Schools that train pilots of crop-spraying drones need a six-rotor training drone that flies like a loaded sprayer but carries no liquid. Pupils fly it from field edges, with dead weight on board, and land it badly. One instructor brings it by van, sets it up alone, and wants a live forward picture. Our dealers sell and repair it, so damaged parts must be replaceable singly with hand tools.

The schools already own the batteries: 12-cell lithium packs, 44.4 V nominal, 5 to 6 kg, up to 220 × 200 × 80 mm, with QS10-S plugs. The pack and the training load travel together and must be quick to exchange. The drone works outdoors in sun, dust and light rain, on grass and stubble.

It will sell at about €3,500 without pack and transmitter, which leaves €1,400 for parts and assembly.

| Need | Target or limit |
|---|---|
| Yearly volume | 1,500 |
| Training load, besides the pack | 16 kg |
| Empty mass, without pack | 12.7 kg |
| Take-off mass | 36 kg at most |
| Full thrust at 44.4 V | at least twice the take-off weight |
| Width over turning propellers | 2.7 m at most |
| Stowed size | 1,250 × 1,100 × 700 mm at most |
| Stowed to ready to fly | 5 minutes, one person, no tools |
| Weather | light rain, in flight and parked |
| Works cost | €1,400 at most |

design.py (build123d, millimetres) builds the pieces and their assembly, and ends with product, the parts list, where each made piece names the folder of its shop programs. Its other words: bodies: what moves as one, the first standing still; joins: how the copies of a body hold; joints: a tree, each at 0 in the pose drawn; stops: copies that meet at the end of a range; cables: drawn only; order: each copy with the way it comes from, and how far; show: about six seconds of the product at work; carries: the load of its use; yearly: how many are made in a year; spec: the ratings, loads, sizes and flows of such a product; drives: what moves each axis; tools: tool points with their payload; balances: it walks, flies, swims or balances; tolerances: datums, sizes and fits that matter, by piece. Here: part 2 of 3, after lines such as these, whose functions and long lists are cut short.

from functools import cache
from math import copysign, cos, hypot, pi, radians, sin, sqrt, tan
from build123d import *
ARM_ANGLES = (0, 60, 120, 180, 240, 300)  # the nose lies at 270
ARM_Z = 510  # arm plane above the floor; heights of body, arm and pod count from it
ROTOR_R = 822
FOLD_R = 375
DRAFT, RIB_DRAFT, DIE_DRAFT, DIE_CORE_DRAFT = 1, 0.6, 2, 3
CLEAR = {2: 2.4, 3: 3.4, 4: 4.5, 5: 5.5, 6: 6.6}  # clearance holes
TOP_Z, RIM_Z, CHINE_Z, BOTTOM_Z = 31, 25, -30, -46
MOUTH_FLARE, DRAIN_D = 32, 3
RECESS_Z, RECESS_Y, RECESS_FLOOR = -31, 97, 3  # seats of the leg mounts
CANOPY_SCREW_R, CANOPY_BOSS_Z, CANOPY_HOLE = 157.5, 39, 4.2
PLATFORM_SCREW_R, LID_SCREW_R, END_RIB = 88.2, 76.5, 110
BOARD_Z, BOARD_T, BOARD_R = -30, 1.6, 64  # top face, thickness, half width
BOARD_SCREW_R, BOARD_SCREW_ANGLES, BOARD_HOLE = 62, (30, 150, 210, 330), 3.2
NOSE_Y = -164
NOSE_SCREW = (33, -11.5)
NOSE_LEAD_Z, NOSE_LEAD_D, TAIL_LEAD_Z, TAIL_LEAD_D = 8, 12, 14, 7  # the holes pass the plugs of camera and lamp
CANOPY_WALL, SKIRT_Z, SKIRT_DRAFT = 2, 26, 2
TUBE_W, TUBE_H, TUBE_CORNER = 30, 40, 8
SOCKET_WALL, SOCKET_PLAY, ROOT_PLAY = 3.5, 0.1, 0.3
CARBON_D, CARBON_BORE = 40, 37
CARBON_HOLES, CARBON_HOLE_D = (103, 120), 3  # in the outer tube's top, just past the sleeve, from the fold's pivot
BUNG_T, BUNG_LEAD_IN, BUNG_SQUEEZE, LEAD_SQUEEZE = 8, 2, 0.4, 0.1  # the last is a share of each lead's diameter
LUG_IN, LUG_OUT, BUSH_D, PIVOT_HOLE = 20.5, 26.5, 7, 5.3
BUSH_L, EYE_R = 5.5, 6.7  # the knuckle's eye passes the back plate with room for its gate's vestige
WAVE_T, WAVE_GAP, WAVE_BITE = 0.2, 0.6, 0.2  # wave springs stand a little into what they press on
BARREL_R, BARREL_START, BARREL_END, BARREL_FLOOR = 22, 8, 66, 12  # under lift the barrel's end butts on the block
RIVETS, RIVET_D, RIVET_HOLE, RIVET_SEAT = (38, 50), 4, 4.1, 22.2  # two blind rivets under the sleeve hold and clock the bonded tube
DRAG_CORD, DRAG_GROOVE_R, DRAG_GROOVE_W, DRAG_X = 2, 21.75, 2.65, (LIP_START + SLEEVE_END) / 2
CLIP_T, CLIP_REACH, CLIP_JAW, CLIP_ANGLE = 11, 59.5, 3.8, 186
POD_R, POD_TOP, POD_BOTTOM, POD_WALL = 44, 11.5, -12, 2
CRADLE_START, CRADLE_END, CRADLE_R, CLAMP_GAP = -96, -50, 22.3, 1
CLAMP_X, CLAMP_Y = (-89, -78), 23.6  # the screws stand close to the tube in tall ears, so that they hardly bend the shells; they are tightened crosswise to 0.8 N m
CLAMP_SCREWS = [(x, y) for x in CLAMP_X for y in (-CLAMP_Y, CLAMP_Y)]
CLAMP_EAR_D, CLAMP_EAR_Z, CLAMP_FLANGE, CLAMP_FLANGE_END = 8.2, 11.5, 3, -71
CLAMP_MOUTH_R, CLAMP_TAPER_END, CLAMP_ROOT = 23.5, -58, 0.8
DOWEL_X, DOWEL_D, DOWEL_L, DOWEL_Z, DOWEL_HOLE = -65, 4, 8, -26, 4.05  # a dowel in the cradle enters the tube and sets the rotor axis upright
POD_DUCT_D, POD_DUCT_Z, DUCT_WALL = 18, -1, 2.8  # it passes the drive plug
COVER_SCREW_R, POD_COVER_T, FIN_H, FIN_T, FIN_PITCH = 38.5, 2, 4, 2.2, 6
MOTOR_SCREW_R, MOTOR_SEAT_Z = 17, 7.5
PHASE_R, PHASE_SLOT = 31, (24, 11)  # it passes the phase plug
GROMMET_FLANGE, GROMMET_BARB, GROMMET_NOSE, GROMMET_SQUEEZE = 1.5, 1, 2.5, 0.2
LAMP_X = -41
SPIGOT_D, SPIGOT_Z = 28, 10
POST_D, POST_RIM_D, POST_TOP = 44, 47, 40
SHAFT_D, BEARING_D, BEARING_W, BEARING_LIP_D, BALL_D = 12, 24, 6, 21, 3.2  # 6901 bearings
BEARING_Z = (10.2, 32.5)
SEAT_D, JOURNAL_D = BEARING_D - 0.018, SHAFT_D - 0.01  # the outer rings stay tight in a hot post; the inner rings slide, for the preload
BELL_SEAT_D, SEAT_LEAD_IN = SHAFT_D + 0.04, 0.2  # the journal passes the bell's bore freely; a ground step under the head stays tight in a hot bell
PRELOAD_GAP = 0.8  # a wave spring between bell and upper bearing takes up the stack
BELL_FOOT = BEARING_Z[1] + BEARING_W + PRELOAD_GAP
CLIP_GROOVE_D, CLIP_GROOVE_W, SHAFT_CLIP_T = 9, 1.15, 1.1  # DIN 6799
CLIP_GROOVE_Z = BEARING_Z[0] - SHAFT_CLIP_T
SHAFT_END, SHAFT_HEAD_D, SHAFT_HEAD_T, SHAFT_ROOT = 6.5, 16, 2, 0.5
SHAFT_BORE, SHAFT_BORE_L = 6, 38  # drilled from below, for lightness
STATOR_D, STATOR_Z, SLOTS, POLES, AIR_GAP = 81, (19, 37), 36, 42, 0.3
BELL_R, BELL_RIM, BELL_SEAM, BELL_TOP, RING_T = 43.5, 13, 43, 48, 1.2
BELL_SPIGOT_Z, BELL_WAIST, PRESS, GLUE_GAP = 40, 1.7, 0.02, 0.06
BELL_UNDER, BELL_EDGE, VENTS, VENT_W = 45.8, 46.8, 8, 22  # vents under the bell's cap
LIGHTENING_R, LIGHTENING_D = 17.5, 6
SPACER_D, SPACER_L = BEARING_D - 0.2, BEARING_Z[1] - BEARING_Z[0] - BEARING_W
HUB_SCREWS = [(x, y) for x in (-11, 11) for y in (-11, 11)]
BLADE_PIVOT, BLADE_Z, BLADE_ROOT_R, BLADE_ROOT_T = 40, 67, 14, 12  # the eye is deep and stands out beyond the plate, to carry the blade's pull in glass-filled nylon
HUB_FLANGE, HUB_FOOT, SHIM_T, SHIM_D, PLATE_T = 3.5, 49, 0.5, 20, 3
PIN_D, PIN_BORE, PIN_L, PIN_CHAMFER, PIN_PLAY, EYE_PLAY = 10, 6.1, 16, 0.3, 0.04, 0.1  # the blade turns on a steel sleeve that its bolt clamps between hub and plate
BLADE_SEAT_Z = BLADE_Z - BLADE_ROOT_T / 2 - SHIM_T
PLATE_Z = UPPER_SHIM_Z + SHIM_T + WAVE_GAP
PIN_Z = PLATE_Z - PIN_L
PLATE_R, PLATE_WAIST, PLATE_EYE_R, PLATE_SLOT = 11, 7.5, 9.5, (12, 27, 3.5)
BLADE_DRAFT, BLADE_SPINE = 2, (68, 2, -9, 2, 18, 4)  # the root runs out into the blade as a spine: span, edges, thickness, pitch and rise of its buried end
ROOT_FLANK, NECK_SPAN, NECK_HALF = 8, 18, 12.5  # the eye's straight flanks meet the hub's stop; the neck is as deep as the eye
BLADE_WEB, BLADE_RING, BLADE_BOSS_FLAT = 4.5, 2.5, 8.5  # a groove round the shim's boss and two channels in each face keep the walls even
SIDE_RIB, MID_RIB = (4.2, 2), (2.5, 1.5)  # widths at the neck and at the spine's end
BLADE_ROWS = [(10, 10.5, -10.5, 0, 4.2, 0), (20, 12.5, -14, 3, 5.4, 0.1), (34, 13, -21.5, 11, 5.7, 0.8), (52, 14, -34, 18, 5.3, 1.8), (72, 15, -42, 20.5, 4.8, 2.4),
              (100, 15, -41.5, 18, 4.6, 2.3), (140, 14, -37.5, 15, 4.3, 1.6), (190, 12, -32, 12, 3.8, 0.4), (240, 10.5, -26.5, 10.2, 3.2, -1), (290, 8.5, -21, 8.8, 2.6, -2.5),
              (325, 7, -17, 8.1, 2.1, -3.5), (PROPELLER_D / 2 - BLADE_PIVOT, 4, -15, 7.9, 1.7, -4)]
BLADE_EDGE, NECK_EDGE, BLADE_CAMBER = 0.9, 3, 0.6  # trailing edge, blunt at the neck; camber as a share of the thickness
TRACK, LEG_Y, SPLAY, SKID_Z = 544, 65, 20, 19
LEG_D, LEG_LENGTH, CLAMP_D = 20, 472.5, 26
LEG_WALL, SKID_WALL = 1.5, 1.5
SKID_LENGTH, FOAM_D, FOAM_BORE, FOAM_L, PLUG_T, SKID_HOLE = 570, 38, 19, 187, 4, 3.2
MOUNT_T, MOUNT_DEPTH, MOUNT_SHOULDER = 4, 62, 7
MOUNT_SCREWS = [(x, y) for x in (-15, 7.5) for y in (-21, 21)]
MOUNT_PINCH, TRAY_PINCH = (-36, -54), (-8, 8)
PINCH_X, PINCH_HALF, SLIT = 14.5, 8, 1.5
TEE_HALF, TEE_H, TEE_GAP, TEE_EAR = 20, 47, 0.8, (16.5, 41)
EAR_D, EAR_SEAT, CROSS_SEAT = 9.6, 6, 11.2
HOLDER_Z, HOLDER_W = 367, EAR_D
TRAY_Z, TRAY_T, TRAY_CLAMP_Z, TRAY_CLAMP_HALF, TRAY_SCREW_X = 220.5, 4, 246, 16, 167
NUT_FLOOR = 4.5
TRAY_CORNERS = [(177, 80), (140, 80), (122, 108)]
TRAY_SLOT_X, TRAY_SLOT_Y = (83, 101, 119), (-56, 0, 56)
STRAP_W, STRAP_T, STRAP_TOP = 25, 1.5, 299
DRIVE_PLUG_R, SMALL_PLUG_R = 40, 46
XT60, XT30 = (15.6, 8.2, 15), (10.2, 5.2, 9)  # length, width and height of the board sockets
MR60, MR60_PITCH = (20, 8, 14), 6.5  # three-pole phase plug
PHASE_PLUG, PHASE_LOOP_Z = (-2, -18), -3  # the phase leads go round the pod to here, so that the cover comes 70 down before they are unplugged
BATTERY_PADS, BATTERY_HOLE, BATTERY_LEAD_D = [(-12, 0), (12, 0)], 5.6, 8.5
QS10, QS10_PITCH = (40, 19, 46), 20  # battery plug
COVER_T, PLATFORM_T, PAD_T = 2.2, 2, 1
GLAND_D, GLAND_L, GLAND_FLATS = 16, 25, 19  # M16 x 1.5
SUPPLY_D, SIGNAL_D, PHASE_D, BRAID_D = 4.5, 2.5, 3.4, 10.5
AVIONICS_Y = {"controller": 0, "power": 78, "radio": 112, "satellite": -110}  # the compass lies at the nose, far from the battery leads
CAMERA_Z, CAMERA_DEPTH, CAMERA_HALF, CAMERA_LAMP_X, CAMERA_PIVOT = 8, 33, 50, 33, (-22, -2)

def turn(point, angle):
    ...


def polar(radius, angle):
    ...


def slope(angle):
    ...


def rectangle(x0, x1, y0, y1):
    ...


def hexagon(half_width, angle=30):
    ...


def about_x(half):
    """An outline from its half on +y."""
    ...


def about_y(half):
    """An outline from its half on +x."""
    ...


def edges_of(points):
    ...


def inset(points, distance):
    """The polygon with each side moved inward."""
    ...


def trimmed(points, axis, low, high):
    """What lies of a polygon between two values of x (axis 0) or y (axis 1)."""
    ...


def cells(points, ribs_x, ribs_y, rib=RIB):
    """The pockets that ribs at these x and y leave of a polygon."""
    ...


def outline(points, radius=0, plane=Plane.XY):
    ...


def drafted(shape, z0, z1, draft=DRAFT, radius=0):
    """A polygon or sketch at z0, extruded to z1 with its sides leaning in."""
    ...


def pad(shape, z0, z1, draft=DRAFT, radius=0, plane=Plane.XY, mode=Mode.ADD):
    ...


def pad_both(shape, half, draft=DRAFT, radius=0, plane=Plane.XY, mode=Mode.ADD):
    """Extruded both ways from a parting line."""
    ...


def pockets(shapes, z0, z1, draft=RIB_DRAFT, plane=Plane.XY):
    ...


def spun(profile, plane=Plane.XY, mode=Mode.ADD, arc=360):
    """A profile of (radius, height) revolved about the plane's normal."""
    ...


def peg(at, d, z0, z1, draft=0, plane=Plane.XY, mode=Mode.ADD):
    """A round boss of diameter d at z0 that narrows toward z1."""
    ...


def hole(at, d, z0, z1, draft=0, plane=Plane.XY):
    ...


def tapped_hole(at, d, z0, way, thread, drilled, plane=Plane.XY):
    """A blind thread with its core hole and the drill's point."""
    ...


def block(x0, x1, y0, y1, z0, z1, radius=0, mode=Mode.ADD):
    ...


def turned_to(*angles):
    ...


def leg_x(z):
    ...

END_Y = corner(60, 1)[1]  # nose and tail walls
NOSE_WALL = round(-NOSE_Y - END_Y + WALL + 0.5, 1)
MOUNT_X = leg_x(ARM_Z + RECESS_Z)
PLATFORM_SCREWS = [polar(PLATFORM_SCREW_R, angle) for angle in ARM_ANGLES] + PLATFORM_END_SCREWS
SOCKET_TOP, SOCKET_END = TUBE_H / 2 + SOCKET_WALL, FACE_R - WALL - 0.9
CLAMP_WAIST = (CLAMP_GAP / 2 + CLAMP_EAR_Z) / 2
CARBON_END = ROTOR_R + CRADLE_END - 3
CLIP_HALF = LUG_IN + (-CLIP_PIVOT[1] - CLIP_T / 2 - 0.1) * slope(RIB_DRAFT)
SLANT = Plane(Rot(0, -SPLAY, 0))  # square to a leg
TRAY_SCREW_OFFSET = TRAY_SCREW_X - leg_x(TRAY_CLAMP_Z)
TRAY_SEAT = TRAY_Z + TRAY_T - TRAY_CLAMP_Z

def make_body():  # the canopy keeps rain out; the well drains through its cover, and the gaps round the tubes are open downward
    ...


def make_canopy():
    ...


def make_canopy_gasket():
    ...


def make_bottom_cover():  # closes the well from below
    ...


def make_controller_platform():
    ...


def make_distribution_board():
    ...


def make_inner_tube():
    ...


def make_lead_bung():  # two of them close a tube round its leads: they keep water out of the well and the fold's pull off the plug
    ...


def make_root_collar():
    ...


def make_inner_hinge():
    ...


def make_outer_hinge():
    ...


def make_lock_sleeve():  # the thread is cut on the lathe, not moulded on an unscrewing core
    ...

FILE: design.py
def make_stowage_clip():
    grip, outer, back = CARBON_D / 2 - 0.2, CARBON_D / 2 + CLIP_JAW, LUG_IN - 0.5

    def on_jaw(radius, angle):
        x, z = polar(radius, angle)
        return (CLIP_REACH + x, z)

    with BuildSketch() as plan:
        with BuildLine():
            Polyline((0, 0), (0, back), (13, back))
            ThreePointArc((13, back), (29, 16.5), on_jaw(outer, 128))
            ThreePointArc(on_jaw(outer, 128), on_jaw(outer, 95), on_jaw(outer, 64))
            Polyline(on_jaw(outer, 64), (CLIP_REACH + 13, 23), (CLIP_REACH + 14.5, 19.8), on_jaw(grip, 58))
            ThreePointArc(on_jaw(grip, 58), on_jaw(grip, 120), on_jaw(grip, 180))
            Line(on_jaw(grip, 180), (0, 0))
        make_face()
        mirror(about=Plane.XZ)
    web = about_x([(1, 17.5), (13, 17.5), (22, 15), (31, 14.2), (43, 16.2), (37.5, 8)])
    with BuildPart() as clip:
        pad_both(plan.sketch, CLIP_T / 2, DRAFT, plane=Plane.XZ)
        for way in (1, -1):
            pockets(cells(web, (13, 21.5, 29.5), (-8, 0, 8)), way * CLIP_T / 2, way * 1.2, DRAFT, Plane.XZ)
        peg((0, 0), CLIP_T + 0.2, -CLIP_HALF, CLIP_HALF - WAVE_GAP)  # a wave washer above gives it its friction
        hole((0, 0), 4, -CLIP_HALF, CLIP_HALF)
    return clip.part


# ---------------------------------------------------------------- drive pods and propellers
def pod_plan(inward=0):
    with BuildSketch() as plan:
        Circle(POD_R - inward)
        add(outline(rectangle(CRADLE_END + inward, 0, inward - CRADLE_R, CRADLE_R - inward)))
        fillet([v for v in plan.vertices() if v.X < 0 and abs(v.Y) > 1], 3)
    return plan.sketch


def half_tube(way, d, end):
    """A half round along x, above or below the clamp's joint, with drafted ends."""
    with BuildPart() as half:
        peg((0, 0), d, CRADLE_START - 3, end + 1, 0, Plane.YZ)
        pad(rectangle(CRADLE_START - 2 * (d == CARBON_D), end, -40, 40), way * CLAMP_GAP / 2, way * 30, DIE_DRAFT, mode=Mode.INTERSECT)
    return half.part


def clamp_half(way, end):
    """One side of the pod's clamp before its bore is taken out: a shell that thickens toward its mouth, with a flange and four webbed ears."""
    joint, reach = way * CLAMP_GAP / 2, CLAMP_Y + CLAMP_EAR_D / 2
    with BuildSketch() as ear:
        SlotOverall(2 * reach, CLAMP_EAR_D, rotation=90)
    with BuildPart() as half:
        spun([(0, CRADLE_START - 1), (CLAMP_MOUTH_R, CRADLE_START - 1), (CLAMP_MOUTH_R, CLAMP_FLANGE_END + 1), (CRADLE_R, CLAMP_TAPER_END), (CRADLE_R, end + 1), (0, end + 1)], Plane.YZ)
        pad(rectangle(CRADLE_START + 0.5, CLAMP_FLANGE_END, -reach - 1.1, reach + 1.1), 0, joint + way * CLAMP_FLANGE, DIE_DRAFT, 4)
        with Locations(*[(x, 0) for x in CLAMP_X]):
            pad(ear.sketch, 0, way * CLAMP_EAR_Z, DIE_DRAFT)
        pad(rectangle(CRADLE_START, end, -40, 40), joint, way * 30, DIE_DRAFT, mode=Mode.INTERSECT)
        fillet([edge for edge in half.edges() if way * edge.center().Z > CLAMP_FLANGE and edge.is_interior], CLAMP_ROOT)
    return half.part


def phase_slot(grown=0):
    with BuildSketch() as plan:
        SlotOverall(PHASE_SLOT[0] + 2 * grown, PHASE_SLOT[1] + 2 * grown, rotation=90)
    return plan.sketch


def pod_casting():
    parting, deck = -CLAMP_GAP / 2, POD_TOP - POD_WALL
    with BuildPart() as base:
        pad(pod_plan(), parting, POD_TOP, DIE_DRAFT)
        pad(pod_plan(), parting, POD_BOTTOM, DIE_DRAFT)
        add(clamp_half(-1, CRADLE_END + POD_WALL - 0.4))
        pad(about_x([(CLAMP_X[1], 27.5), (-56, 26), (-28, 31)]), parting, parting - CLAMP_FLANGE, DIE_DRAFT)
        with Locations((CRADLE_END - 2 * FIN_PITCH - 0.5, 0)), GridLocations(FIN_PITCH, 0, 3, 1):  # ribs across the cradle
            pad(rectangle(-FIN_T / 2, FIN_T / 2, -25.5, 25.5), parting, POD_BOTTOM, DIE_DRAFT)
        peg((DOWEL_X, 0), 10, 1.5 - CRADLE_R, DOWEL_Z, 5)
        add(half_tube(-1, CARBON_D, CRADLE_END), mode=Mode.SUBTRACT)
        pad(pod_plan(POD_WALL + 0.4), POD_BOTTOM, deck, DIE_DRAFT, mode=Mode.SUBTRACT)
        peg((0, 0), 2 * MOTOR_SCREW_R + 11, deck, MOTOR_SEAT_Z, 15)
        with turned_to(45, 135, 225, 315):
            pad(rectangle(COVER_SCREW_R - 4.4, POD_R - 0.7, -4.4, 4.4), deck, POD_BOTTOM, DIE_DRAFT, 1.5)
            pad(rectangle(MOTOR_SCREW_R + 3, COVER_SCREW_R, -1.2, 1.2), deck, deck - 4, DIE_CORE_DRAFT)
        hole((0, POD_DUCT_Z), POD_DUCT_D, CRADLE_END - 1, CRADLE_END + 5, 5, Plane.YZ)
        with Locations((PHASE_R, 0)):
            pad(phase_slot(), deck, POD_TOP, 5, mode=Mode.SUBTRACT)
    return base.part


def make_pod_base():
    with BuildPart() as base:
        add(pod_casting())
        hole((0, 0), SPIGOT_D, POD_TOP, SPIGOT_Z)
        hole((0, 0), BEARING_LIP_D, POD_TOP, MOTOR_SEAT_Z)
        with PolarLocations(MOTOR_SCREW_R, 4):
            hole((0, 0), CLEAR[4], POD_TOP, MOTOR_SEAT_Z)
        hole((DOWEL_X, 0), DOWEL_D - PRESS, 0, DOWEL_Z)
        with Locations(*CLAMP_SCREWS):
            hole((0, 0), 3, 0, -CLAMP_EAR_Z)
        with PolarLocations(COVER_SCREW_R, 4, 45):
            tapped_hole((0, 0), 3, POD_BOTTOM, 1, 7, 9)
    return base.part


def neck_room():
    """What the cap leaves free for the neck of the base."""
    return drafted(rectangle(CRADLE_END - 0.3, 0, -30, 30), 0, POD_TOP + 0.4, DIE_CORE_DRAFT)


def make_clamp_cap():
    with BuildPart() as cap:
        add(clamp_half(1, CRADLE_END + 4))
        with Locations((-84, 0), (-65, 0)):
            peg((0, 0), 12, CRADLE_R - 2, CLAMP_MOUTH_R + 0.5, 10)
        add(half_tube(1, CARBON_D, CRADLE_END + 1), mode=Mode.SUBTRACT)
        add(neck_room(), mode=Mode.SUBTRACT)
        with Locations(*CLAMP_SCREWS):
            for face in (CLAMP_GAP / 2, CLAMP_EAR_Z):  # cored from both ends
                hole((0, 0), CLEAR[3] + 0.6, face, CLAMP_WAIST, 4)
    return cap.part


def make_pod_cover():  # the controller's heat sink
    with BuildPart() as fins:
        with GridLocations(FIN_PITCH, 0, 11, 1):
            pad(rectangle(-FIN_T / 2, FIN_T / 2, -POD_R, POD_R), 0, -POD_COVER_T - FIN_H, 4)
        pad(rectangle(-POD_R, POD_R, -FIN_T / 2, FIN_T / 2), 0, -POD_COVER_T - FIN_H, 4)  # spine
        spun([(0, 0), (36, 0), (30, -POD_COVER_T - FIN_H), (0, -POD_COVER_T - FIN_H)], mode=Mode.INTERSECT)
    with BuildPart() as cover:
        with BuildSketch() as plan:
            add(pod_plan(0.5))
            add(outline(rectangle(-60, CRADLE_END + POD_WALL - 0.7, -30, 30)), mode=Mode.SUBTRACT)
        pad(plan.sketch, 0, -POD_COVER_T, 15)
        add(fins.part)
        with PolarLocations(COVER_SCREW_R, 4, 45):
            hole((0, 0), CLEAR[3] + 0.3, -POD_COVER_T, 0, 5)
        hole((LAMP_X, 0), 5, -POD_COVER_T, 0, 5)
        with PolarLocations(COVER_SCREW_R, 6, 30):  # drains
            hole((0, 0), DRAIN_D + 0.3, -POD_COVER_T, 0, 5)
    return cover.part


def make_phase_grommet():  # threaded on the phase leads before their plug is soldered, it seals each of them and the slot
    with BuildPart() as grommet:
        pad(phase_slot(GROMMET_FLANGE), 0, GROMMET_FLANGE, 15)
        pad(phase_slot(GROMMET_SQUEEZE), 0, -POD_WALL, 0)
        pad(phase_slot(GROMMET_BARB), -POD_WALL, -POD_WALL - GROMMET_NOSE, 30)
        with GridLocations(0, MR60_PITCH, 1, 3):
            hole((0, 0), round(PHASE_D * (1 - LEAD_SQUEEZE), 1), GROMMET_FLANGE, -POD_WALL - GROMMET_NOSE)
    return grommet.part


def make_stator_post():
    spigot, seat, bore = (SPIGOT_D - GLUE_GAP) / 2, (POST_D - GLUE_GAP) / 2, SEAT_D / 2
    shoulder = BEARING_Z[1] + BEARING_W
    with BuildPart() as post:
        spun([(bore + 0.3, SPIGOT_Z + 0.2), (spigot - 0.3, SPIGOT_Z + 0.2), (spigot, SPIGOT_Z + 0.5), (spigot, POD_TOP), (seat - 0.5, POD_TOP), (seat, POD_TOP + 0.5),
              (seat, STATOR_Z[1]), (POST_RIM_D / 2, STATOR_Z[1]), (POST_RIM_D / 2, POST_TOP), (BEARING_LIP_D / 2, POST_TOP), (BEARING_LIP_D / 2, shoulder), (bore, shoulder), (bore, SPIGOT_Z + 0.5)])
        with PolarLocations(LIGHTENING_R, 4, 45):
            hole((0, 0), LIGHTENING_D, SPIGOT_Z, POST_TOP)
        with PolarLocations(MOTOR_SCREW_R, 4):
            tapped_hole((0, 0), 4, POD_TOP, 1, 9.5, 12)
    return post.part


def make_bearing_spacer():
    with BuildPart() as spacer:
        spun([(BEARING_LIP_D / 2, 0), (SPACER_D / 2 - 0.3, 0), (SPACER_D / 2, 0.3), (SPACER_D / 2, SPACER_L), (BEARING_LIP_D / 2, SPACER_L)])
    return spacer.part


def make_motor_shaft():
    r, seat, groove, head = JOURNAL_D / 2, BELL_SEAT_D / 2, CLIP_GROOVE_D / 2, (SHAFT_HEAD_D - GLUE_GAP) / 2
    top, bore, floor = BELL_TOP + SHAFT_HEAD_T, SHAFT_BORE / 2, SHAFT_END + SHAFT_BORE_L
    with BuildPart() as shaft:
        spun([(0, floor + bore * slope(20)), (bore, floor), (bore, SHAFT_END), (r - 0.5, SHAFT_END), (r, SHAFT_END + 0.5), (r, CLIP_GROOVE_Z), (groove, CLIP_GROOVE_Z),
              (groove, CLIP_GROOVE_Z + CLIP_GROOVE_W), (r, CLIP_GROOVE_Z + CLIP_GROOVE_W), (r, BELL_FOOT - SEAT_LEAD_IN), (seat, BELL_FOOT), (seat, BELL_TOP), (head, BELL_TOP), (head, top), (0, top)])
        fillet(shaft.edges().filter_by(GeomType.CIRCLE).filter_by_position(Axis.Z, BELL_TOP, BELL_TOP).sort_by(SortBy.RADIUS)[0], SHAFT_ROOT)
    return shaft.part


def bell_rim(z):
    return BELL_R - (z - BELL_SEAM) * slope(3)


def bell_casting(stock=0):
    spigot, foot, top = BELL_R - RING_T - GLUE_GAP / 2, BELL_FOOT - stock, BELL_TOP + stock
    with BuildPart() as bell:
        spun([(9.6, foot), (10.1, BELL_UNDER), (spigot - 3.6, BELL_UNDER), (spigot - 2.2, BELL_SEAM), (spigot - 2, BELL_SPIGOT_Z), (spigot + stock, BELL_SPIGOT_Z), (spigot + 1.5 * stock, BELL_SEAM - stock),
              (bell_rim(BELL_SEAM - stock), BELL_SEAM - stock), (bell_rim(BELL_EDGE), BELL_EDGE), (BELL_R - 2.5 - 2 * stock, top), (6.7 + stock, top), (5, BELL_TOP - BELL_WAIST), (5.4, foot)])
        with Locations(*HUB_SCREWS):
            peg((0, 0), 7.4, BELL_UNDER, POST_TOP + 1, 4)
        with PolarLocations(0, VENTS):  # the ribs are a fan: it draws air in at the lower rim and up between the coils, and throws it out of the vents
            pad(rectangle(9.2, spigot - 1.3, -1, 1), BELL_UNDER + 0.5, BELL_SEAM - 1, 4)
        with PolarLocations(0, VENTS, 180 / VENTS):
            pad(rectangle(BELL_R - 12, BELL_R + 2, -VENT_W / 2, VENT_W / 2), BELL_SPIGOT_Z, BELL_UNDER, 4, mode=Mode.SUBTRACT)
    return bell.part


def make_bell():  # with its magnet ring it is balanced to G6.3 by putty between the ribs; the putty is not drawn
    with BuildPart() as bell:
        add(bell_casting())
        hole((0, 0), SHAFT_D, BELL_RIM, BELL_TOP)
        with Locations(*HUB_SCREWS):
            hole((0, 0), 3, POST_TOP, BELL_TOP)
    return bell.part


def hub_casting(stock=0):
    parting, wall, foot, top = BELL_TOP + HUB_FLANGE, BLADE_PIVOT - BLADE_ROOT_R, BELL_TOP - stock, PLATE_Z + stock
    with BuildPart() as hub:
        pad(rectangle(-16.5, 16.5, -16.5, 16.5), parting, foot, 4, 5.5)
        pad(about_x([(-wall, 7.4), (wall, 7.4)]), parting, top, 1.5, 1.5)  # its ends stop the blades
        peg((0, 0), 2 * PLATE_EYE_R, parting, top, 1.5)
        with turned_to(0, 180):
            pad(rectangle(wall - 2, BLADE_PIVOT, -4.5, 4.5), parting, BLADE_SEAT_Z - 1, DIE_DRAFT)
            pad(rectangle(14, BLADE_PIVOT, -4.5, 4.5), parting, HUB_FOOT + 0.5, 4)
            peg((BLADE_PIVOT, 0), SHIM_D + 0.4, parting, BLADE_SEAT_Z + stock, DIE_DRAFT)
            peg((BLADE_PIVOT, 0), SHIM_D + 0.4, parting, HUB_FOOT, 45)
            with Locations((BLADE_PIVOT, 0)):
                spun([(0, HUB_FOOT), (1.9, HUB_FOOT), (2.3, PIN_Z + 0.5), (4.3, PIN_Z + 0.5), (4.6, BLADE_SEAT_Z + 1), (0, BLADE_SEAT_Z + 1)], mode=Mode.SUBTRACT)
            pad(rectangle(PLATE_EYE_R - 0.5, wall - 3, -4.9, 4.9), PLATE_Z + 1, parting + 1, DIE_CORE_DRAFT, 2.5, mode=Mode.SUBTRACT)
        spun([(0, foot), (SHAFT_HEAD_D / 2 + 0.5 + stock, foot), (7, BELL_TOP + 1.5), (6.2, PLATE_Z - 9), (0, PLATE_Z - 9)], mode=Mode.SUBTRACT)
    return hub.part


def make_propeller_hub():
    with BuildPart() as hub:
        add(hub_casting())
        hole((0, 0), SHAFT_HEAD_D, BELL_TOP, BELL_TOP + SHAFT_HEAD_T + 0.5)
        hole((0, 0), 4, PLATE_Z - 9, PLATE_Z)
        with Locations(*HUB_SCREWS):
            hole((0, 0), CLEAR[3], BELL_TOP, BELL_TOP + HUB_FLANGE)
        with Locations((-BLADE_PIVOT, 0), (BLADE_PIVOT, 0)):
            hole((0, 0), 6, BELL_TOP, BLADE_SEAT_Z)
            hole((0, 0), PIN_D, PIN_Z, BLADE_SEAT_Z)  # the sleeve, not the thread, takes the blade's pull
    return hub.part


def make_blade_sleeve():
    r, bore = (PIN_D - PIN_PLAY) / 2, PIN_BORE / 2
    with BuildPart() as sleeve:
        spun([(bore, 0), (r - PIN_CHAMFER, 0), (r, PIN_CHAMFER), (r, PIN_L - PIN_CHAMFER), (r - PIN_CHAMFER, PIN_L), (bore, PIN_L)])
    return sleeve.part


def plate_plan():
    with BuildSketch() as plan:
        Rectangle(2 * BLADE_PIVOT, 2 * PLATE_WAIST)
        Circle(PLATE_EYE_R)
        with Locations((-BLADE_PIVOT, 0), (BLADE_PIVOT, 0)):
            Circle(PLATE_R)
        fillet([v for v in plan.vertices() if abs(abs(v.Y) - PLATE_WAIST) < 0.01], 3)
    return plan.sketch

def make_hub_plate():
    near, far, width = PLATE_SLOT
    with BuildPart() as plate:
        extrude(plate_plan(), PLATE_T)
        with BuildSketch():
            Circle(CLEAR[4] / 2)
            with PolarLocations(BLADE_PIVOT, 2):
                Circle(PIN_BORE / 2)
            with PolarLocations((near + far) / 2, 2):
                SlotCenterToCenter(far - near, width)
        extrude(amount=PLATE_T, mode=Mode.SUBTRACT)
    return plate.part


def blade_section(hand, span, lead, trail, pitch, thickness, rise):
    """A cambered aerofoil across the blade; hand 1 leads toward +y."""
    blend = min((span - BLADE_ROWS[0][0]) / 60, 1)
    camber, edge = BLADE_CAMBER * blend, NECK_EDGE + (BLADE_EDGE - NECK_EDGE) * blend

    def point(share, side):
        y = lead + (trail - lead) * share
        half = (thickness - edge * 0.35) * 1.3 * sqrt(share) * (1 - share)
        return (span, hand * y, rise + y * slope(pitch) + side * (half + edge / 2 * share) + 2 * camber * half)

    shares = (1, 0.8, 0.55, 0.33, 0.16, 0.05, 0.012)
    skin = [point(s, 1) for s in shares] + [point(0, 1)] + [point(s, -1) for s in reversed(shares)]
    steps = [-sqrt(s) for s in shares] + [0] + [sqrt(s) for s in reversed(shares)]
    return Face(Wire([Edge.make_spline(skin, parameters=steps), Edge.make_line(skin[-1], skin[0])]))


def spine_section(hand, span, lead, trail, thickness, pitch=0, lift=0):
    """A drafted bar across the blade's neck."""
    lean = thickness / 2 * slope(BLADE_DRAFT)
    corners = about_x([(lead, 0), (lead - lean, thickness / 2), (trail + lean, thickness / 2), (trail, 0)])
    return Face(Wire.make_polygon([(span, hand * y, lift + y * slope(pitch) + z) for y, z in corners]))


def blade_coring(hand):
    """What the mould takes out of both faces of the root: all but a ring round the eye, the shim's boss and three ribs."""
    deep, (span, lead, trail, thickness, pitch, rise) = BLADE_ROOT_T, BLADE_SPINE
    groove, channel, middle = BLADE_ROOT_R - BLADE_RING, NECK_HALF - SIDE_RIB[0], (lead + trail) / 2
    with BuildPart() as boss:
        for way in (1, -1):
            peg((0, 0), SHIM_D, 0, way * 2 * deep, BLADE_DRAFT)
            with Locations(Pos(BLADE_BOSS_FLAT, 0) * Rot(0, -way * BLADE_DRAFT, 0)):
                block(0, deep, -deep, deep, 0, way * 3 * deep, mode=Mode.SUBTRACT)
    with BuildPart() as coring:
        for way in (1, -1):
            loft([*[spine_section(hand, x, y, -y, deep, 0, way * (BLADE_WEB + deep) / 2) for x, y in ((0, groove), (NECK_SPAN, channel))],
                  spine_section(hand, span + 1, lead - SIDE_RIB[1], trail + SIDE_RIB[1], deep, pitch, rise + way * (thickness / 2 + deep) / 2)], ruled=True)
            peg((0, 0), 2 * groove, way * BLADE_WEB / 2, way * deep, -BLADE_DRAFT)
        add(boss.part, mode=Mode.SUBTRACT)
        loft([*[spine_section(hand, x, MID_RIB[0] / 2, -MID_RIB[0] / 2, 3 * deep) for x in (0, NECK_SPAN)],
              spine_section(hand, span + 2, middle + MID_RIB[1] / 2, middle - MID_RIB[1] / 2, 3 * deep, pitch, rise)], ruled=True, mode=Mode.SUBTRACT)
    return coring.part


def blade(hand):
    """The two blades of a propeller are paired on a moment balance, to 7 g mm."""
    r = BLADE_ROOT_R
    with BuildSketch() as root:
        Circle(r)
        add(outline(rectangle(0, r + 1, -r, r)))
        split(bisect_by=Plane.YZ.offset(0.5 - r), keep=Keep.TOP)  # a flat keeps the gate's scar off the hub
    with BuildPart() as part:
        pad_both(root.sketch, BLADE_ROOT_T / 2, BLADE_DRAFT)
        split(bisect_by=Plane.YZ.offset(ROOT_FLANK), keep=Keep.BOTTOM)
        loft([*[spine_section(hand, x, y, -y, BLADE_ROOT_T) for x, y in ((ROOT_FLANK, r), (NECK_SPAN, NECK_HALF))], spine_section(hand, *BLADE_SPINE)], ruled=True)
        add(blade_coring(hand), mode=Mode.SUBTRACT)
        loft([blade_section(hand, *row) for row in BLADE_ROWS])
        hole((0, 0), PIN_D + EYE_PLAY, -BLADE_ROOT_T, BLADE_ROOT_T)
    return part.part


def make_blade_ccw():  # neighbours take opposite hands, so that the torques cancel
    return blade(1)


def make_blade_cw():
    return blade(-1)


# ---------------------------------------------------------------- landing gear and tray
def pinch_points(stations):
    return [turn((PINCH_X, s), SPLAY) for s in stations]


def pinch_ears(stations):
    """Ears for a screw from -y and an insert from +y, across the slit of a leg clamp."""
    for at in pinch_points(stations):
        for way in (1, -1):
            peg(at, 9, 0, way * PINCH_HALF, DRAFT, Plane.XZ)
        hole(at, CLEAR[3], 0, PINCH_HALF, 0, Plane.XZ)
        hole(at, 4, 0, -PINCH_HALF, 0, Plane.XZ)


def leg_bore(mouth, floor, slit_end):
    """The drafted seat of a 20 mm leg tube, with five straight lands that grip it, and the slit that lets it close."""
    with BuildPart() as bore:
        peg((0, 0), LEG_D + 0.1 + 2 * abs(mouth - floor) * slope(0.55), mouth, floor, 0.55, SLANT)
        for angle in (60, 120, 180, 240, 300):
            spun(rectangle(LEG_D / 2, LEG_D, floor, mouth + copysign(2.5, floor - mouth)), Plane(SLANT.location * Rot(0, 0, angle - 8)), Mode.SUBTRACT, 16)
        half = SLIT / 2 + abs(mouth - slit_end) * slope(RIB_DRAFT)
        pad(rectangle(0, PINCH_X + 8, -half, half), mouth, slit_end, RIB_DRAFT, plane=SLANT)
    return bore.part


def mount_moulding():
    with BuildPart() as mount:
        peg((0, 0), CLAMP_D, -MOUNT_DEPTH, 6, 0, SLANT)
        pad(about_y([(26, 0), (CLAMP_D / 2 - 1, -14)]), -1.3, 1.3, 0, plane=Plane(SLANT.location * Plane.YZ.location))  # side gussets
        pad_both([(-20, -1), (-20, -MOUNT_T - 1), turn((1 - CLAMP_D / 2, -45), SPLAY), (0, -1)], 1.5, DRAFT, plane=Plane.XZ)
        split(bisect_by=Plane.XY, keep=Keep.BOTTOM)
        with BuildPart() as flange:
            pad(about_y([(0, -MOUNT_T - 0.25), (27, -MOUNT_T + 0.05), (27, 0)]), -20.5, 13.5, 0, plane=Plane.YZ)
            pad(about_x([(-20.5, 0), (-20.2, 23), (-16, 27), (9, 27), (13.2, 23), (13.5, 0)]), 0, -MOUNT_T - 1, 0, mode=Mode.INTERSECT)
        pinch_ears(MOUNT_PINCH)
        add(leg_bore(-MOUNT_DEPTH - 1, -MOUNT_SHOULDER, -24), mode=Mode.SUBTRACT)
        hole((0, 0), LEG_D - 3, -MOUNT_SHOULDER, 8, DRAFT, SLANT)
    return mount.part


def make_leg_mount():
    with BuildPart() as mount:
        add(mount_moulding())
        with Locations(*MOUNT_SCREWS):
            hole((0, 0), CLEAR[4], 0, -MOUNT_T - 1)
    return mount.part


def make_leg():
    with BuildPart() as leg:
        peg((0, 0), LEG_D, 0, LEG_LENGTH)
        hole((0, 0), LEG_D - 2 * LEG_WALL, 0, LEG_LENGTH)
    return leg.part


def make_skid_tube():
    with BuildPart() as skid:
        peg((0, 0), LEG_D, -SKID_LENGTH / 2, SKID_LENGTH / 2)
        hole((0, 0), LEG_D - 2 * SKID_WALL, -SKID_LENGTH / 2, SKID_LENGTH / 2)
        for z in (-LEG_Y, LEG_Y):
            hole((0, z), SKID_HOLE, -LEG_D, LEG_D, 0, Plane.YZ)
    return skid.part


def make_skid_sleeve():
    with BuildPart() as sleeve:
        peg((0, 0), FOAM_D, 0, FOAM_L)
        hole((0, 0), FOAM_BORE, 0, FOAM_L)  # grips the tube
    return sleeve.part


def make_skid_plug():
    r, stem = FOAM_D / 2, LEG_D / 2 - SKID_WALL + 0.25
    with BuildPart() as plug:
        spun([(0, PLUG_T), (r - 2.5, PLUG_T), (r, PLUG_T - 2.5), (r, 0), (stem, 0), (stem, -12), (stem - 1, -14), (stem - 3, -14), (stem - 3.4, 0), (0, 0)])
    return plug.part


def bolt_ear(at, height):
    """An ear of a split clamp, webbed to the barrel at its full width, with a hexagonal recess that takes a screw's head or a nut."""
    with BuildSketch() as plan:
        with Locations(at):
            Circle(EAR_D / 2)
        if at[0]:
            add(outline(rectangle(0, at[0], at[1] - EAR_D / 2, at[1] + EAR_D / 2)))
    pad(plan.sketch, TEE_GAP / 2, height + 2.4, DRAFT, plane=Plane.YZ)
    pad([(at[0] + y, at[1] + z) for y, z in hexagon(2.9)], height + 5, height, DRAFT, plane=Plane.YZ, mode=Mode.SUBTRACT)
    hole(at, CLEAR[3], 0, height, 0, Plane.YZ)


def make_tee_half():
    with BuildPart() as tee:
        peg((0, 0), CLAMP_D, -TEE_HALF, TEE_HALF, 0, Plane.XZ)
        peg((0, 0), CLAMP_D - 0.2, 0, TEE_H)
        pad(rectangle(-TEE_HALF, TEE_HALF, -CLAMP_D, TEE_H), TEE_GAP / 2, CLAMP_D, DRAFT, plane=Plane.YZ, mode=Mode.INTERSECT)
        for y in (-TEE_EAR[0], TEE_EAR[0]):
            bolt_ear((y, TEE_EAR[1]), EAR_SEAT)
        bolt_ear((0, 0), CROSS_SEAT)
        hole((0, 0), LEG_D, -TEE_HALF, TEE_HALF, 0, Plane.XZ)
        hole((0, 0), LEG_D, 0, TEE_H)
    return tee.part


def make_lead_clamp_half():
    with BuildPart() as clamp:
        peg((0, 0), CLAMP_D - 1, -HOLDER_W / 2, HOLDER_W / 2)
        pad(rectangle(-CLAMP_D, CLAMP_D, -HOLDER_W / 2, HOLDER_W / 2), TEE_GAP / 2, CLAMP_D, DRAFT, plane=Plane.YZ, mode=Mode.INTERSECT)
        for y in (1 - TEE_EAR[0], TEE_EAR[0] - 1):
            bolt_ear((y, 0), EAR_SEAT)
        hole((0, 0), LEG_D, -HOLDER_W, HOLDER_W)
    return clamp.part


def clamp_moulding():
    x, half, floor = TRAY_SCREW_OFFSET, TRAY_CLAMP_HALF, TRAY_SEAT + NUT_FLOOR
    with BuildPart() as clamp:
        cheek = [(x - 8, TRAY_SEAT), (x + 15, TRAY_SEAT), turn((-8, -half + 1), SPLAY), turn((-8, half - 1), SPLAY), (x - 8, 3)]
        pad_both(cheek, 8, DRAFT, plane=Plane.XZ)
        room = inset(cheek, 2.6)
        for way in (1, -1):
            pockets([trimmed(room, 1, floor + 12.2, 99), trimmed(trimmed(room, 1, -99, floor + 10.4), 0, x + 7.5, 99)], way * 8, way * 1.3, DRAFT, Plane.XZ)
            pockets([rectangle(x - 5.25, x + 5.25, floor - 0.1, floor + 10.4)], way * 8, 0, RIB_DRAFT, Plane.XZ)  # a trapped nut in place of an insert
        peg((0, 0), CLAMP_D, -half, half, 0, SLANT)
        pinch_ears(TRAY_PINCH)
        add(leg_bore(half + 1, -half - 1, -half - 1), mode=Mode.SUBTRACT)
    return clamp.part


def make_tray_clamp():
    with BuildPart() as clamp:
        add(clamp_moulding())
        hole((TRAY_SCREW_OFFSET, 0), CLEAR[6], TRAY_SEAT - 1, TRAY_SEAT + NUT_FLOOR + 1)
    return clamp.part


def tray_plan():
    with BuildSketch() as plan:
        add(outline(about_y([(x, -y) for x, y in reversed(TRAY_CORNERS)] + TRAY_CORNERS), 8))
        with Locations(*[(side * x, y) for side in (1, -1) for x in TRAY_SLOT_X for y in TRAY_SLOT_Y]):
            SlotOverall(STRAP_W + 3, 4, rotation=90, mode=Mode.SUBTRACT)
        with Locations(*[(0, y) for y in TRAY_SLOT_Y]):
            SlotOverall(STRAP_W + 3, 8, rotation=90, mode=Mode.SUBTRACT)
        for side in (1, -1):  # chevrons
            with Locations(*[(side * 41, y) for y in range(-55, 56, 22)]):
                SlotOverall(48, 7, rotation=-side * 28, mode=Mode.SUBTRACT)
        with GridLocations(2 * TRAY_SCREW_X, 2 * LEG_Y, 2, 2):
            Circle(CLEAR[6] / 2, mode=Mode.SUBTRACT)
    return plan.sketch


def make_battery_tray():
    with BuildPart() as tray:
        extrude(tray_plan(), TRAY_T)
    return tray.part


# ---------------------------------------------------------------- bought parts
def socket_screw(d, length, head, key):
    """A metric screw with that head profile and a hexagon socket."""
    with BuildPart() as screw:
        top, tip = head[-1][1], 0.12 * d
        spun([(0, -length), (d / 2 - tip, -length), (d / 2, tip - length), (d / 2, 0), *head, (0, top)])
        pad(hexagon(key / 2), top, 0.45 * top, 0, mode=Mode.SUBTRACT)
    return screw.part


@cache
def make_cap_screw(d, length):  # ISO 4762
    r, key = {2: (1.9, 1.5), 3: (2.75, 2.5), 4: (3.5, 3), 6: (5, 5)}[d]
    return socket_screw(d, length, [(r, 0), (r, 0.9 * d), (0.9 * r, d)], key)


@cache
def make_button_screw(d, length):  # ISO 7380
    r, h, key = {3: (2.85, 1.65, 2), 4: (3.8, 2.2, 2.5), 5: (4.75, 2.75, 3), 6: (5.25, 3.3, 4)}[d]
    return socket_screw(d, length, [(r, 0), (r, 0.15 * h), (0.9 * r, 0.4 * h), (0.42 * r, h)], key)


def make_tapping_screw():
    with BuildPart() as screw:
        spun([(0, -9.5), (0.3, -9.5), (1.45, -7.2), (1.45, 0), (2.75, 0), (2.75, 1.4), (1.8, 2.4), (0, 2.4)])
    return screw.part


def make_blind_rivet():  # ISO 15983, as set
    r, grip = RIVET_D / 2, RIVET_SEAT - CARBON_BORE / 2 + 0.22
    with BuildPart() as rivet:
        spun([(1, 1.3), (2.6, 1), (4, 0.3), (4, 0), (r, 0), (r, -grip), (2.8, -grip), (2.8, -grip - 1.4), (r, -grip - 2.4), (1, -grip - 2.4)])
    return rivet.part


def make_dowel():  # ISO 2338
    with BuildPart() as dowel:
        peg((0, 0), DOWEL_D, 0, DOWEL_L)
        chamfer(dowel.edges().filter_by(GeomType.CIRCLE), 0.1 * DOWEL_D)
    return dowel.part


@cache
def make_nut(d, locking=False):  # ISO 4032, or ISO 7040 with its nylon ring
    flats, height, total = {3: (5.5, 2.4, 4), 5: (8, 4.7, 6.2), 6: (10, 5.2, 6)}[d]
    with BuildPart() as nut:
        pad(hexagon(flats / 2), 0, height, 0)
        if locking:
            peg((0, 0), 0.94 * flats, height, total, 15)
        hole((0, 0), d, 0, total)
    return nut.part


def ring(bore, outside, z0, z1):
    with BuildPart() as part:
        spun([(bore / 2, z0), (outside / 2, z0), (outside / 2, z1), (bore / 2, z1)])
    return part.part


@cache
def make_insert(d, length):
    return ring(d, d + 1, -length, 0)


def make_pivot_bush():
    return ring(5.05, BUSH_D, -BUSH_L, 0)


def make_friction_washer():
    return ring(PIN_D + 0.2, SHIM_D, 0, SHIM_T)


@cache
def make_wave_spring(bore, outside, waves, gap=WAVE_GAP):
    rise = (gap + WAVE_BITE - WAVE_T) / 2
    rims = [Edge.make_spline([(*polar(d / 2, a), z + rise * (1 - cos(radians(waves * a)))) for a in range(0, 360, 15)], periodic=True) for d, z in rectangle(bore, outside, 0, WAVE_T)]
    with BuildPart() as spring:
        add(Solid(Shell([Face.make_surface_from_curves(a, b) for a, b in edges_of(rims)])).fix())
    return spring.part


def make_drag_ring():
    with BuildPart() as part:
        Torus((CARBON_D - 0.5 + DRAG_CORD) / 2, DRAG_CORD / 2)
    return part.part


def make_sealing_washer():
    return ring(3.2, 7, 0, SHIM_T)


def make_carbon_tube():
    """Along x from the fold's pivot. All its holes are drilled in one jig."""
    with BuildPart() as tube:
        peg((0, 0), CARBON_D, BARREL_FLOOR, CARBON_END - FOLD_R, 0, Plane.YZ)
        hole((0, 0), CARBON_BORE, BARREL_FLOOR, CARBON_END - FOLD_R, 0, Plane.YZ)
        for x in RIVETS:
            hole((x, 0), RIVET_HOLE, 0, -CARBON_D, 0, Plane.XZ)
        for x in CARBON_HOLES:
            hole((x, 0), CARBON_HOLE_D, 0, CARBON_D)
        hole((ROTOR_R + DOWEL_X - FOLD_R, 0), DOWEL_HOLE, 0, -CARBON_D)
    return tube.part


def ball_row(play=0):
    """The room that a bearing's balls sweep."""
    with BuildPart() as row:
        with Locations((0, 0, BEARING_W / 2)):
            Torus((SHAFT_D + BEARING_D) / 4, BALL_D / 2 + play)
    return row.part


def make_bearing_inner_ring():
    with BuildPart() as part:
        add(ring(SHAFT_D, 15.8, 0, BEARING_W))
        add(ball_row(0.03), mode=Mode.SUBTRACT)
    return part.part


def make_bearing_outer_ring():
    with BuildPart() as part:
        r = BEARING_D / 2
        spun([(7.95, 0.3), (10.2, 0.3), (10.2, 0), (r - 0.3, 0), (r, 0.3), (r, BEARING_W - 0.3), (r - 0.3, BEARING_W), (10.2, BEARING_W), (10.2, BEARING_W - 0.3), (7.95, BEARING_W - 0.3)])
        add(ball_row())
    return part.part


def make_shaft_clip():  # DIN 6799
    with BuildPart() as clip:
        add(ring(CLIP_GROOVE_D, 18.5, 0, SHAFT_CLIP_T))
        pad(about_x([(0, 3.9), (3, 3.9), (10, 4.6)]), 0, SHAFT_CLIP_T, 0, mode=Mode.SUBTRACT)
    return clip.part


def stator_teeth():
    with BuildSketch() as plan:
        Circle(STATOR_D / 2)
        with PolarLocations(0, SLOTS, 180 / SLOTS):
            add(outline(about_x([(26, 1.05), (39.2, 2.2), (39.2, 0.8), (42, 0.8)])), mode=Mode.SUBTRACT)
        Circle(POST_D / 2, mode=Mode.SUBTRACT)
    return plan.sketch


def make_stator_core():
    with BuildPart() as core:
        pad(stator_teeth(), *STATOR_Z, 0)
    return core.part


def make_stator_winding():  # a coil on each tooth, joined by the star ring
    low, high = STATOR_Z
    with BuildPart() as winding:
        with PolarLocations(0, SLOTS):
            pad(rectangle(-2.1, 2.1, low - 2.5, high + 2.5), 27.5, 38.5, 0, 1.8, Plane.YZ)
        add(ring(54, 64, low - 3.5, low - 1.5))
        pad(stator_teeth(), low, high, 0, mode=Mode.SUBTRACT)
    return winding.part


def make_magnet_ring():
    with BuildPart() as rotor:
        add(ring(2 * (BELL_R - RING_T), 2 * BELL_R, BELL_RIM, BELL_SEAM))
        with PolarLocations(0, POLES):
            block(STATOR_D / 2 + AIR_GAP, BELL_R - RING_T + 0.1, -2.5, 2.5, *STATOR_Z)
    return rotor.part


def make_speed_controller():  # transistors on the heat sink, board, capacitors and terminals
    with BuildPart() as module:
        with GridLocations(13, 12, 3, 4):
            block(-4.5, 4.5, -4.5, 4.5, 0, 2)
        peg((0, 0), 67, 2, 3.6)
        for x, y in ((0, 0), (11, 0)):
            peg((x, y), 10, 3.6, 14)
        block(-33, -27, -8, 8, 3.6, 15)
        block(PHASE_PLUG[0] + MR60[2], PHASE_PLUG[0] + MR60[2] + 6, PHASE_PLUG[1] - MR60[0] / 2, PHASE_PLUG[1] + MR60[0] / 2, 3.6, PHASE_LOOP_Z - POD_BOTTOM + MR60[1] / 2)
        with Locations((PHASE_PLUG[0], PHASE_PLUG[1], PHASE_LOOP_Z - POD_BOTTOM)):  # socket of the phase plug
            pad(plug_outline(MR60, -0.9), MR60[2] / 2, MR60[2], 0, plane=Plane.YZ)
    return module.part


def make_navigation_lamp():
    with BuildPart() as lamp:
        pad(rectangle(-6, 6, -17, 17), 0, -13, 5, 4)
        fillet(lamp.edges().group_by(Axis.Z)[0], 2.5)
    return lamp.part


def plug_outline(size, grown=0):
    """The keyed outline of an XT plug."""
    x, y = size[0] / 2, size[1] / 2
    return inset(about_x([(-x, 0.4 * y), (0.6 * y - x, y), (x, y)]), -grown)


def make_socket(size):
    with BuildPart() as socket:
        pad(plug_outline(size), 0, size[2] / 2, 0)
        pad(plug_outline(size, -0.9), size[2] / 2, size[2], 0)
    return socket.part


def make_plug(size):
    with BuildPart() as plug:
        pad(plug_outline(size), size[2] / 2, size[2] + 7, 0)
        pad(plug_outline(size, -0.9 - PRESS), size[2] / 2, size[2], 0, mode=Mode.SUBTRACT)
    return plug.part


def make_phase_plug():  # MR60 pattern
    with BuildPart() as plug:
        pad(plug_outline(MR60), 0, MR60[2], 0)
        pad(plug_outline(MR60, -0.9 - PRESS), MR60[2] / 2, MR60[2], 0, mode=Mode.SUBTRACT)
    return plug.part


def make_battery_plug():  # QS10 pattern
    with BuildPart() as plug:
        pad(plug_outline(QS10), 0, -QS10[2], 0)
        pad(plug_outline(QS10, -1.5), -QS10[2], 18 - QS10[2], 0, mode=Mode.SUBTRACT)
        with GridLocations(QS10_PITCH, 0, 2, 1):
            peg((0, 0), 10, 18 - QS10[2], 2 - QS10[2])
    return plug.part


def make_grommet(hole_d, wall):
    r, bore = hole_d / 2, hole_d / 2 - 1.75
    with BuildPart() as grommet:
        spun([(bore, 1.5), (r - 0.3, 1.5), (r + 1, 0.3), (r + 1, 0), (r, 0), (r, -wall), (r + 2, -wall), (r + 2, -wall - 2), (bore, -wall - 2)])
    return grommet.part


def make_gland():
    r = GLAND_D / 2
    with BuildPart() as gland:
        spun([(0, -8), (r, -8), (r, 5.5), (10.6, 5.5), (10.6, 19), (r - 0.4, GLAND_L), (0, GLAND_L)])
        pad(hexagon(GLAND_FLATS / 2), 0, 3.5, 0)
        hole((0, 0), BATTERY_LEAD_D, -8, GLAND_L)
    return gland.part


def make_gland_nut():
    with BuildPart() as nut:
        pad(hexagon(10), 0, 5, 0)
        hole((0, 0), GLAND_D, 0, 5)
    return nut.part


def make_adhesive_pad():
    with BuildPart() as tape:
        block(-20, 20, -12, 12, 0, PAD_T, 2)
    return tape.part


def boxed_module(width, length, height):
    """A cased module with a row of sockets at each end and one at each side."""
    with BuildPart() as case:
        block(-width / 2, width / 2, -length / 2, length / 2, 0, height, 3)
        chamfer(case.edges().group_by(Axis.Z)[-1], 1)
        with turned_to(0, 180), GridLocations(11, 0, int(width // 13), 1):
            block(-4, 4, length / 2 - 7, length / 2 - 3, height - 3, height, mode=Mode.SUBTRACT)
        with turned_to(0, 180):
            block(width / 2 - 7, width / 2 - 3, -4, 4, height - 3, height, mode=Mode.SUBTRACT)
    return case.part


def make_flight_controller():
    return boxed_module(54, 72, 16)


def make_power_module():
    return boxed_module(54, 34, 14)


def make_radio_receiver():  # its two whip aerials lie at right angles, under the canopy
    with BuildPart() as receiver:
        add(boxed_module(46, 26, 11))
        for side in (1, -1):
            peg((0, 0), 4.5, 0, 65, 0.5, Plane((side * 20, -5, 7), z_dir=(side, -1, 0)))
    return receiver.part


def make_satellite_receiver():
    with BuildPart() as puck:
        peg((0, 0), 54, 0, 14, 3)
        fillet(puck.edges().group_by(Axis.Z)[-1], 4)
    return puck.part


def make_camera_housing():
    """Its back lies on y = 0, its middle on z = 0."""
    y, z = CAMERA_PIVOT
    ear_z = NOSE_SCREW[1] - CAMERA_Z
    with BuildPart() as housing:
        with BuildSketch(Plane.XZ):
            SlotOverall(2 * CAMERA_HALF, 28)
            add(outline(about_y([(27, 13), (23, 16.5)])))
        extrude(amount=CAMERA_DEPTH)
        chamfer(housing.faces().sort_by(Axis.Y)[0].edges(), 2)
        for x in (-1, 1):
            pad(rectangle(x * NOSE_SCREW[0] - 5, x * NOSE_SCREW[0] + 5, ear_z - 5, -8), 0, 2, 0, 3, Plane.XZ)
            hole((x * NOSE_SCREW[0], ear_z), CLEAR[3], 0, 2, 0, Plane.XZ)
            hole((x * CAMERA_LAMP_X, 0), 15, CAMERA_DEPTH, CAMERA_DEPTH - 6, 0, Plane.XZ)
        hole((0, NOSE_LEAD_Z - CAMERA_Z), NOSE_LEAD_D + 5, 0, 2.5, 0, Plane.XZ)  # outlet of its leads
        hole((y, z), 19.4, -9.5, 9.5, 0, Plane.YZ)
        block(-8.2, 8.2, -CAMERA_DEPTH, y, z - 10, z + 10, mode=Mode.SUBTRACT)
    return housing.part


def make_camera_head():
    with BuildPart() as head:
        peg((0, 0), 19, -9.5, 9.5, 0, Plane.YZ)
        spun([(0, 0), (7, 0), (7, 16), (6, 17), (4.5, 17), (4, 16), (0, 16.6)], Plane.XZ)
    return head.part


def make_camera_lamp():
    with BuildPart() as lamp:
        spun([(0, -6), (7.5, -6), (7.5, -0.5), (5, 0.8), (0, 1.5)], Plane.XZ)
    return lamp.part


def make_tail_lamp():
    with BuildPart() as lamp:
        pad(about_y([(8, -14), (14, 10)]), 0, -6, 15, 2, Plane.XZ)
    return lamp.part


def make_battery_strap():
    x, under = TRAY_SLOT_X[-1], -STRAP_T / 2
    knee, top = 22, STRAP_TOP - TRAY_Z

    def loop(grown):
        with BuildSketch(Plane.XZ) as plan:
            with BuildLine():
                Polyline((-x - grown, knee), (-x - grown, under - grown), (x + grown, under - grown), (x + grown, knee))
                EllipticalCenterArc((0, knee), x + grown, top - knee + grown, start_angle=0, arc_size=180)
            make_face()
        return plan.sketch

    with BuildPart() as strap:
        extrude(loop(STRAP_T / 2), STRAP_W / 2, both=True)
        extrude(loop(-STRAP_T / 2), STRAP_W / 2, both=True, mode=Mode.SUBTRACT)
        block(-20, 20, -16, 16, top - 0.5, top + 10, 3)  # cam buckle; the strap's free end is not drawn
    return strap.part


# ---------------------------------------------------------------- where the copies stand
CENTRE = Pos(0, 0, ARM_Z)
ARMS = [CENTRE * Rot(0, 0, angle) for angle in ARM_ANGLES]
FOLDS = [arm * Pos(FOLD_R, 0, 0) for arm in ARMS]
PODS = [arm * Pos(ROTOR_R, 0, 0) for arm in ARMS]
HUBS = [pod * Rot(0, 0, 90) for pod in PODS]
BLADES = [[hub * Rot(0, 0, half) * Pos(BLADE_PIVOT, 0, 0) for half in (0, 180)] for hub in HUBS]
CCW, CW = slice(0, 6, 2), slice(1, 6, 2)  # rotors 1, 3, 5 and 2, 4, 6
SIDES = [Rot(0, 0, 0), Rot(0, 0, 180)]
FEET = [side * Pos(TRACK / 2, y, SKID_Z) * SLANT.location for side in SIDES for y in (-LEG_Y, LEG_Y)]
MOUNTS = [side * Pos(MOUNT_X, y, ARM_Z + RECESS_Z) for side in SIDES for y in (-LEG_Y, LEG_Y)]
TRAY_CLAMPS = [side * Pos(leg_x(TRAY_CLAMP_Z), y, TRAY_CLAMP_Z) for side in SIDES for y in (-LEG_Y, LEG_Y)]
SKID_ENDS = [side * Pos(TRACK / 2, 0, SKID_Z) * Rot(way, 0, 0) * Pos(0, 0, SKID_LENGTH / 2) for side in SIDES for way in (90, -90)]
LEAD_CLAMP = Pos(leg_x(HOLDER_Z), -LEG_Y, HOLDER_Z) * SLANT.location
UPRIGHT, DOWN, OUT, IN, FRONT, BACK = Location(), Rot(180, 0, 0), Plane.YZ.location, Rot(0, -90, 0), Rot(90, 0, 0), Rot(-90, 0, 0)  # z along +z, -z, +x, -x, -y and +y
PINCHES = [clamp * Pos(x, 0, z) for clamps, stations in ((MOUNTS, MOUNT_PINCH), (TRAY_CLAMPS, TRAY_PINCH)) for clamp in clamps for x, z in pinch_points(stations)]
TEE_EARS = [foot * Pos(0, y, TEE_EAR[1]) for foot in FEET for y in (-TEE_EAR[0], TEE_EAR[0])]
EARS = TEE_EARS + [LEAD_CLAMP * Pos(0, y, 0) for y in (1 - TEE_EAR[0], TEE_EAR[0] - 1)]
SOCKET_SIDES = [(UPRIGHT, SOCKET_TOP), (DOWN, SOCKET_TOP), (FRONT, TUBE_W / 2 + SOCKET_WALL), (BACK, TUBE_W / 2 + SOCKET_WALL)]
BOARD = CENTRE * Pos(0, 0, BOARD_Z)
DRIVE_PLUGS = [BOARD * Rot(0, 0, angle) * Pos(DRIVE_PLUG_R, 0, 0) * Rot(0, 0, 90) for angle in ARM_ANGLES]
SMALL_PLUGS = [BOARD * Rot(0, 0, angle) * Pos(SMALL_PLUG_R, 0, 0) * Rot(0, 0, 90) for angle in (270, 90)]
DECK_TOP = CENTRE * Pos(0, 0, TOP_Z + PLATFORM_T)
AVIONICS = {name: DECK_TOP * Pos(0, y, PAD_T) for name, y in AVIONICS_Y.items()}
CAMERA = CENTRE * Pos(0, NOSE_Y, CAMERA_Z)
TAIL_LAMP = CENTRE * Pos(0, END_Y, RIM_Z) * Rot(-DRAFT, 0, 0) * Pos(0, 0, TAIL_LEAD_Z - RIM_Z)
BATTERY_PLUG = CENTRE * Pos(-52, 66, -130)

if __name__ == "__main__":
    inner_tube, root_collar, inner_hinge, outer_hinge = make_inner_tube(), make_root_collar(), make_inner_hinge(), make_outer_hinge()
    lock_sleeve, stowage_clip, carbon_tube, pivot_bush = make_lock_sleeve(), make_stowage_clip(), make_carbon_tube(), make_pivot_bush()
    pod_base, clamp_cap, pod_cover, speed_controller, navigation_lamp = make_pod_base(), make_clamp_cap(), make_pod_cover(), make_speed_controller(), make_navigation_lamp()
    stator_post, stator_core, stator_winding, bearing_spacer = make_stator_post(), make_stator_core(), make_stator_winding(), make_bearing_spacer()
    inner_ring, outer_ring, motor_shaft, shaft_clip = make_bearing_inner_ring(), make_bearing_outer_ring(), make_motor_shaft(), make_shaft_clip()
    bell, magnet_ring, propeller_hub, hub_plate = make_bell(), make_magnet_ring(), make_propeller_hub(), make_hub_plate()
    blade_ccw, blade_cw, friction_washer, blade_sleeve = make_blade_ccw(), make_blade_cw(), make_friction_washer(), make_blade_sleeve()
    leg_mount, leg, tee_half, skid_tube, skid_sleeve, skid_plug = make_leg_mount(), make_leg(), make_tee_half(), make_skid_tube(), make_skid_sleeve(), make_skid_plug()
    tray_clamp, lead_clamp_half, tapping_screw, gland, gland_nut = make_tray_clamp(), make_lead_clamp_half(), make_tapping_screw(), make_gland(), make_gland_nut()
    sealing_washer, phase_grommet, phase_plug, preload_spring = make_sealing_washer(), make_phase_grommet(), make_phase_plug(), make_wave_spring(SHAFT_D + 0.2, 15.8, 3, PRELOAD_GAP)
    lead_bung, blind_rivet, dowel, drag_ring = make_lead_bung(), make_blind_rivet(), make_dowel(), make_drag_ring()

    drive_socket, drive_plug, small_socket, small_plug = make_socket(XT60), make_plug(XT60), make_socket(XT30), make_plug(XT30)
    adhesive_pad, camera_lamp, duct_grommet, battery_strap = make_adhesive_pad(), make_camera_lamp(), make_grommet(POD_DUCT_D, DUCT_WALL), make_battery_strap()
    assembly = Compound(children=[
        CENTRE * make_body(),  # Body-1
        CENTRE * make_canopy(),  # Canopy-1
        CENTRE * Pos(0, 0, RIM_Z) * make_canopy_gasket(),  # Canopy gasket-1
        *[arm * Pos(CANOPY_SCREW_R, 0, CANOPY_BOSS_Z) * make_insert(3, 5) for arm in ARMS],  # Canopy insert
        *[arm * Pos(CANOPY_SCREW_R, 0, CANOPY_BOSS_Z + CANOPY_WALL) * sealing_washer for arm in ARMS],  # Sealing washer
        *[arm * Pos(CANOPY_SCREW_R, 0, CANOPY_BOSS_Z + CANOPY_WALL + SHIM_T) * make_button_screw(3, 8) for arm in ARMS],  # Canopy screw
        CENTRE * Pos(0, 0, BOTTOM_Z) * make_bottom_cover(),  # Bottom cover-1
        *[arm * Pos(LID_SCREW_R, 0, BOTTOM_Z - COVER_T) * DOWN * tapping_screw for arm in ARMS],  # Bottom cover screw
        *[CENTRE * Pos(x, y, BOTTOM_Z - COVER_T) * DOWN * gland for x, y in BATTERY_PADS],  # Gland
        *[CENTRE * Pos(x, y, BOTTOM_Z) * gland_nut for x, y in BATTERY_PADS],  # Gland nut
        BOARD * Pos(0, 0, -BOARD_T) * make_distribution_board(),  # Distribution board-1
        *[BOARD * Pos(*polar(BOARD_SCREW_R, angle), -BOARD_T) * DOWN * tapping_screw for angle in BOARD_SCREW_ANGLES],  # Board screw
        *[place * drive_socket for place in DRIVE_PLUGS],  # Drive socket
        *[place * drive_plug for place in DRIVE_PLUGS],  # Drive plug
        *[place * small_socket for place in SMALL_PLUGS],  # Accessory socket
        *[place * small_plug for place in SMALL_PLUGS],  # Accessory plug
        BATTERY_PLUG * make_battery_plug(),  # Battery plug-1
        CENTRE * Pos(0, 0, TOP_Z) * make_controller_platform(),  # Controller platform-1
        *[DECK_TOP * Pos(*at) * tapping_screw for at in PLATFORM_SCREWS],  # Platform screw
        *[place * Pos(0, 0, -PAD_T) * adhesive_pad for place in AVIONICS.values()],  # Adhesive pad
        AVIONICS["controller"] * make_flight_controller(),  # Flight controller-1
        AVIONICS["power"] * make_power_module(),  # Power module-1
        AVIONICS["radio"] * make_radio_receiver(),  # Radio receiver-1
        AVIONICS["satellite"] * make_satellite_receiver(),  # Satellite receiver-1
        CENTRE * Pos(0, NOSE_Y + NOSE_WALL, NOSE_LEAD_Z) * BACK * make_grommet(NOSE_LEAD_D, NOSE_WALL),  # Nose grommet-1
        CAMERA * make_camera_housing(),  # Camera housing-1
        CAMERA * Pos(0, *CAMERA_PIVOT) * make_camera_head(),  # Camera head-1
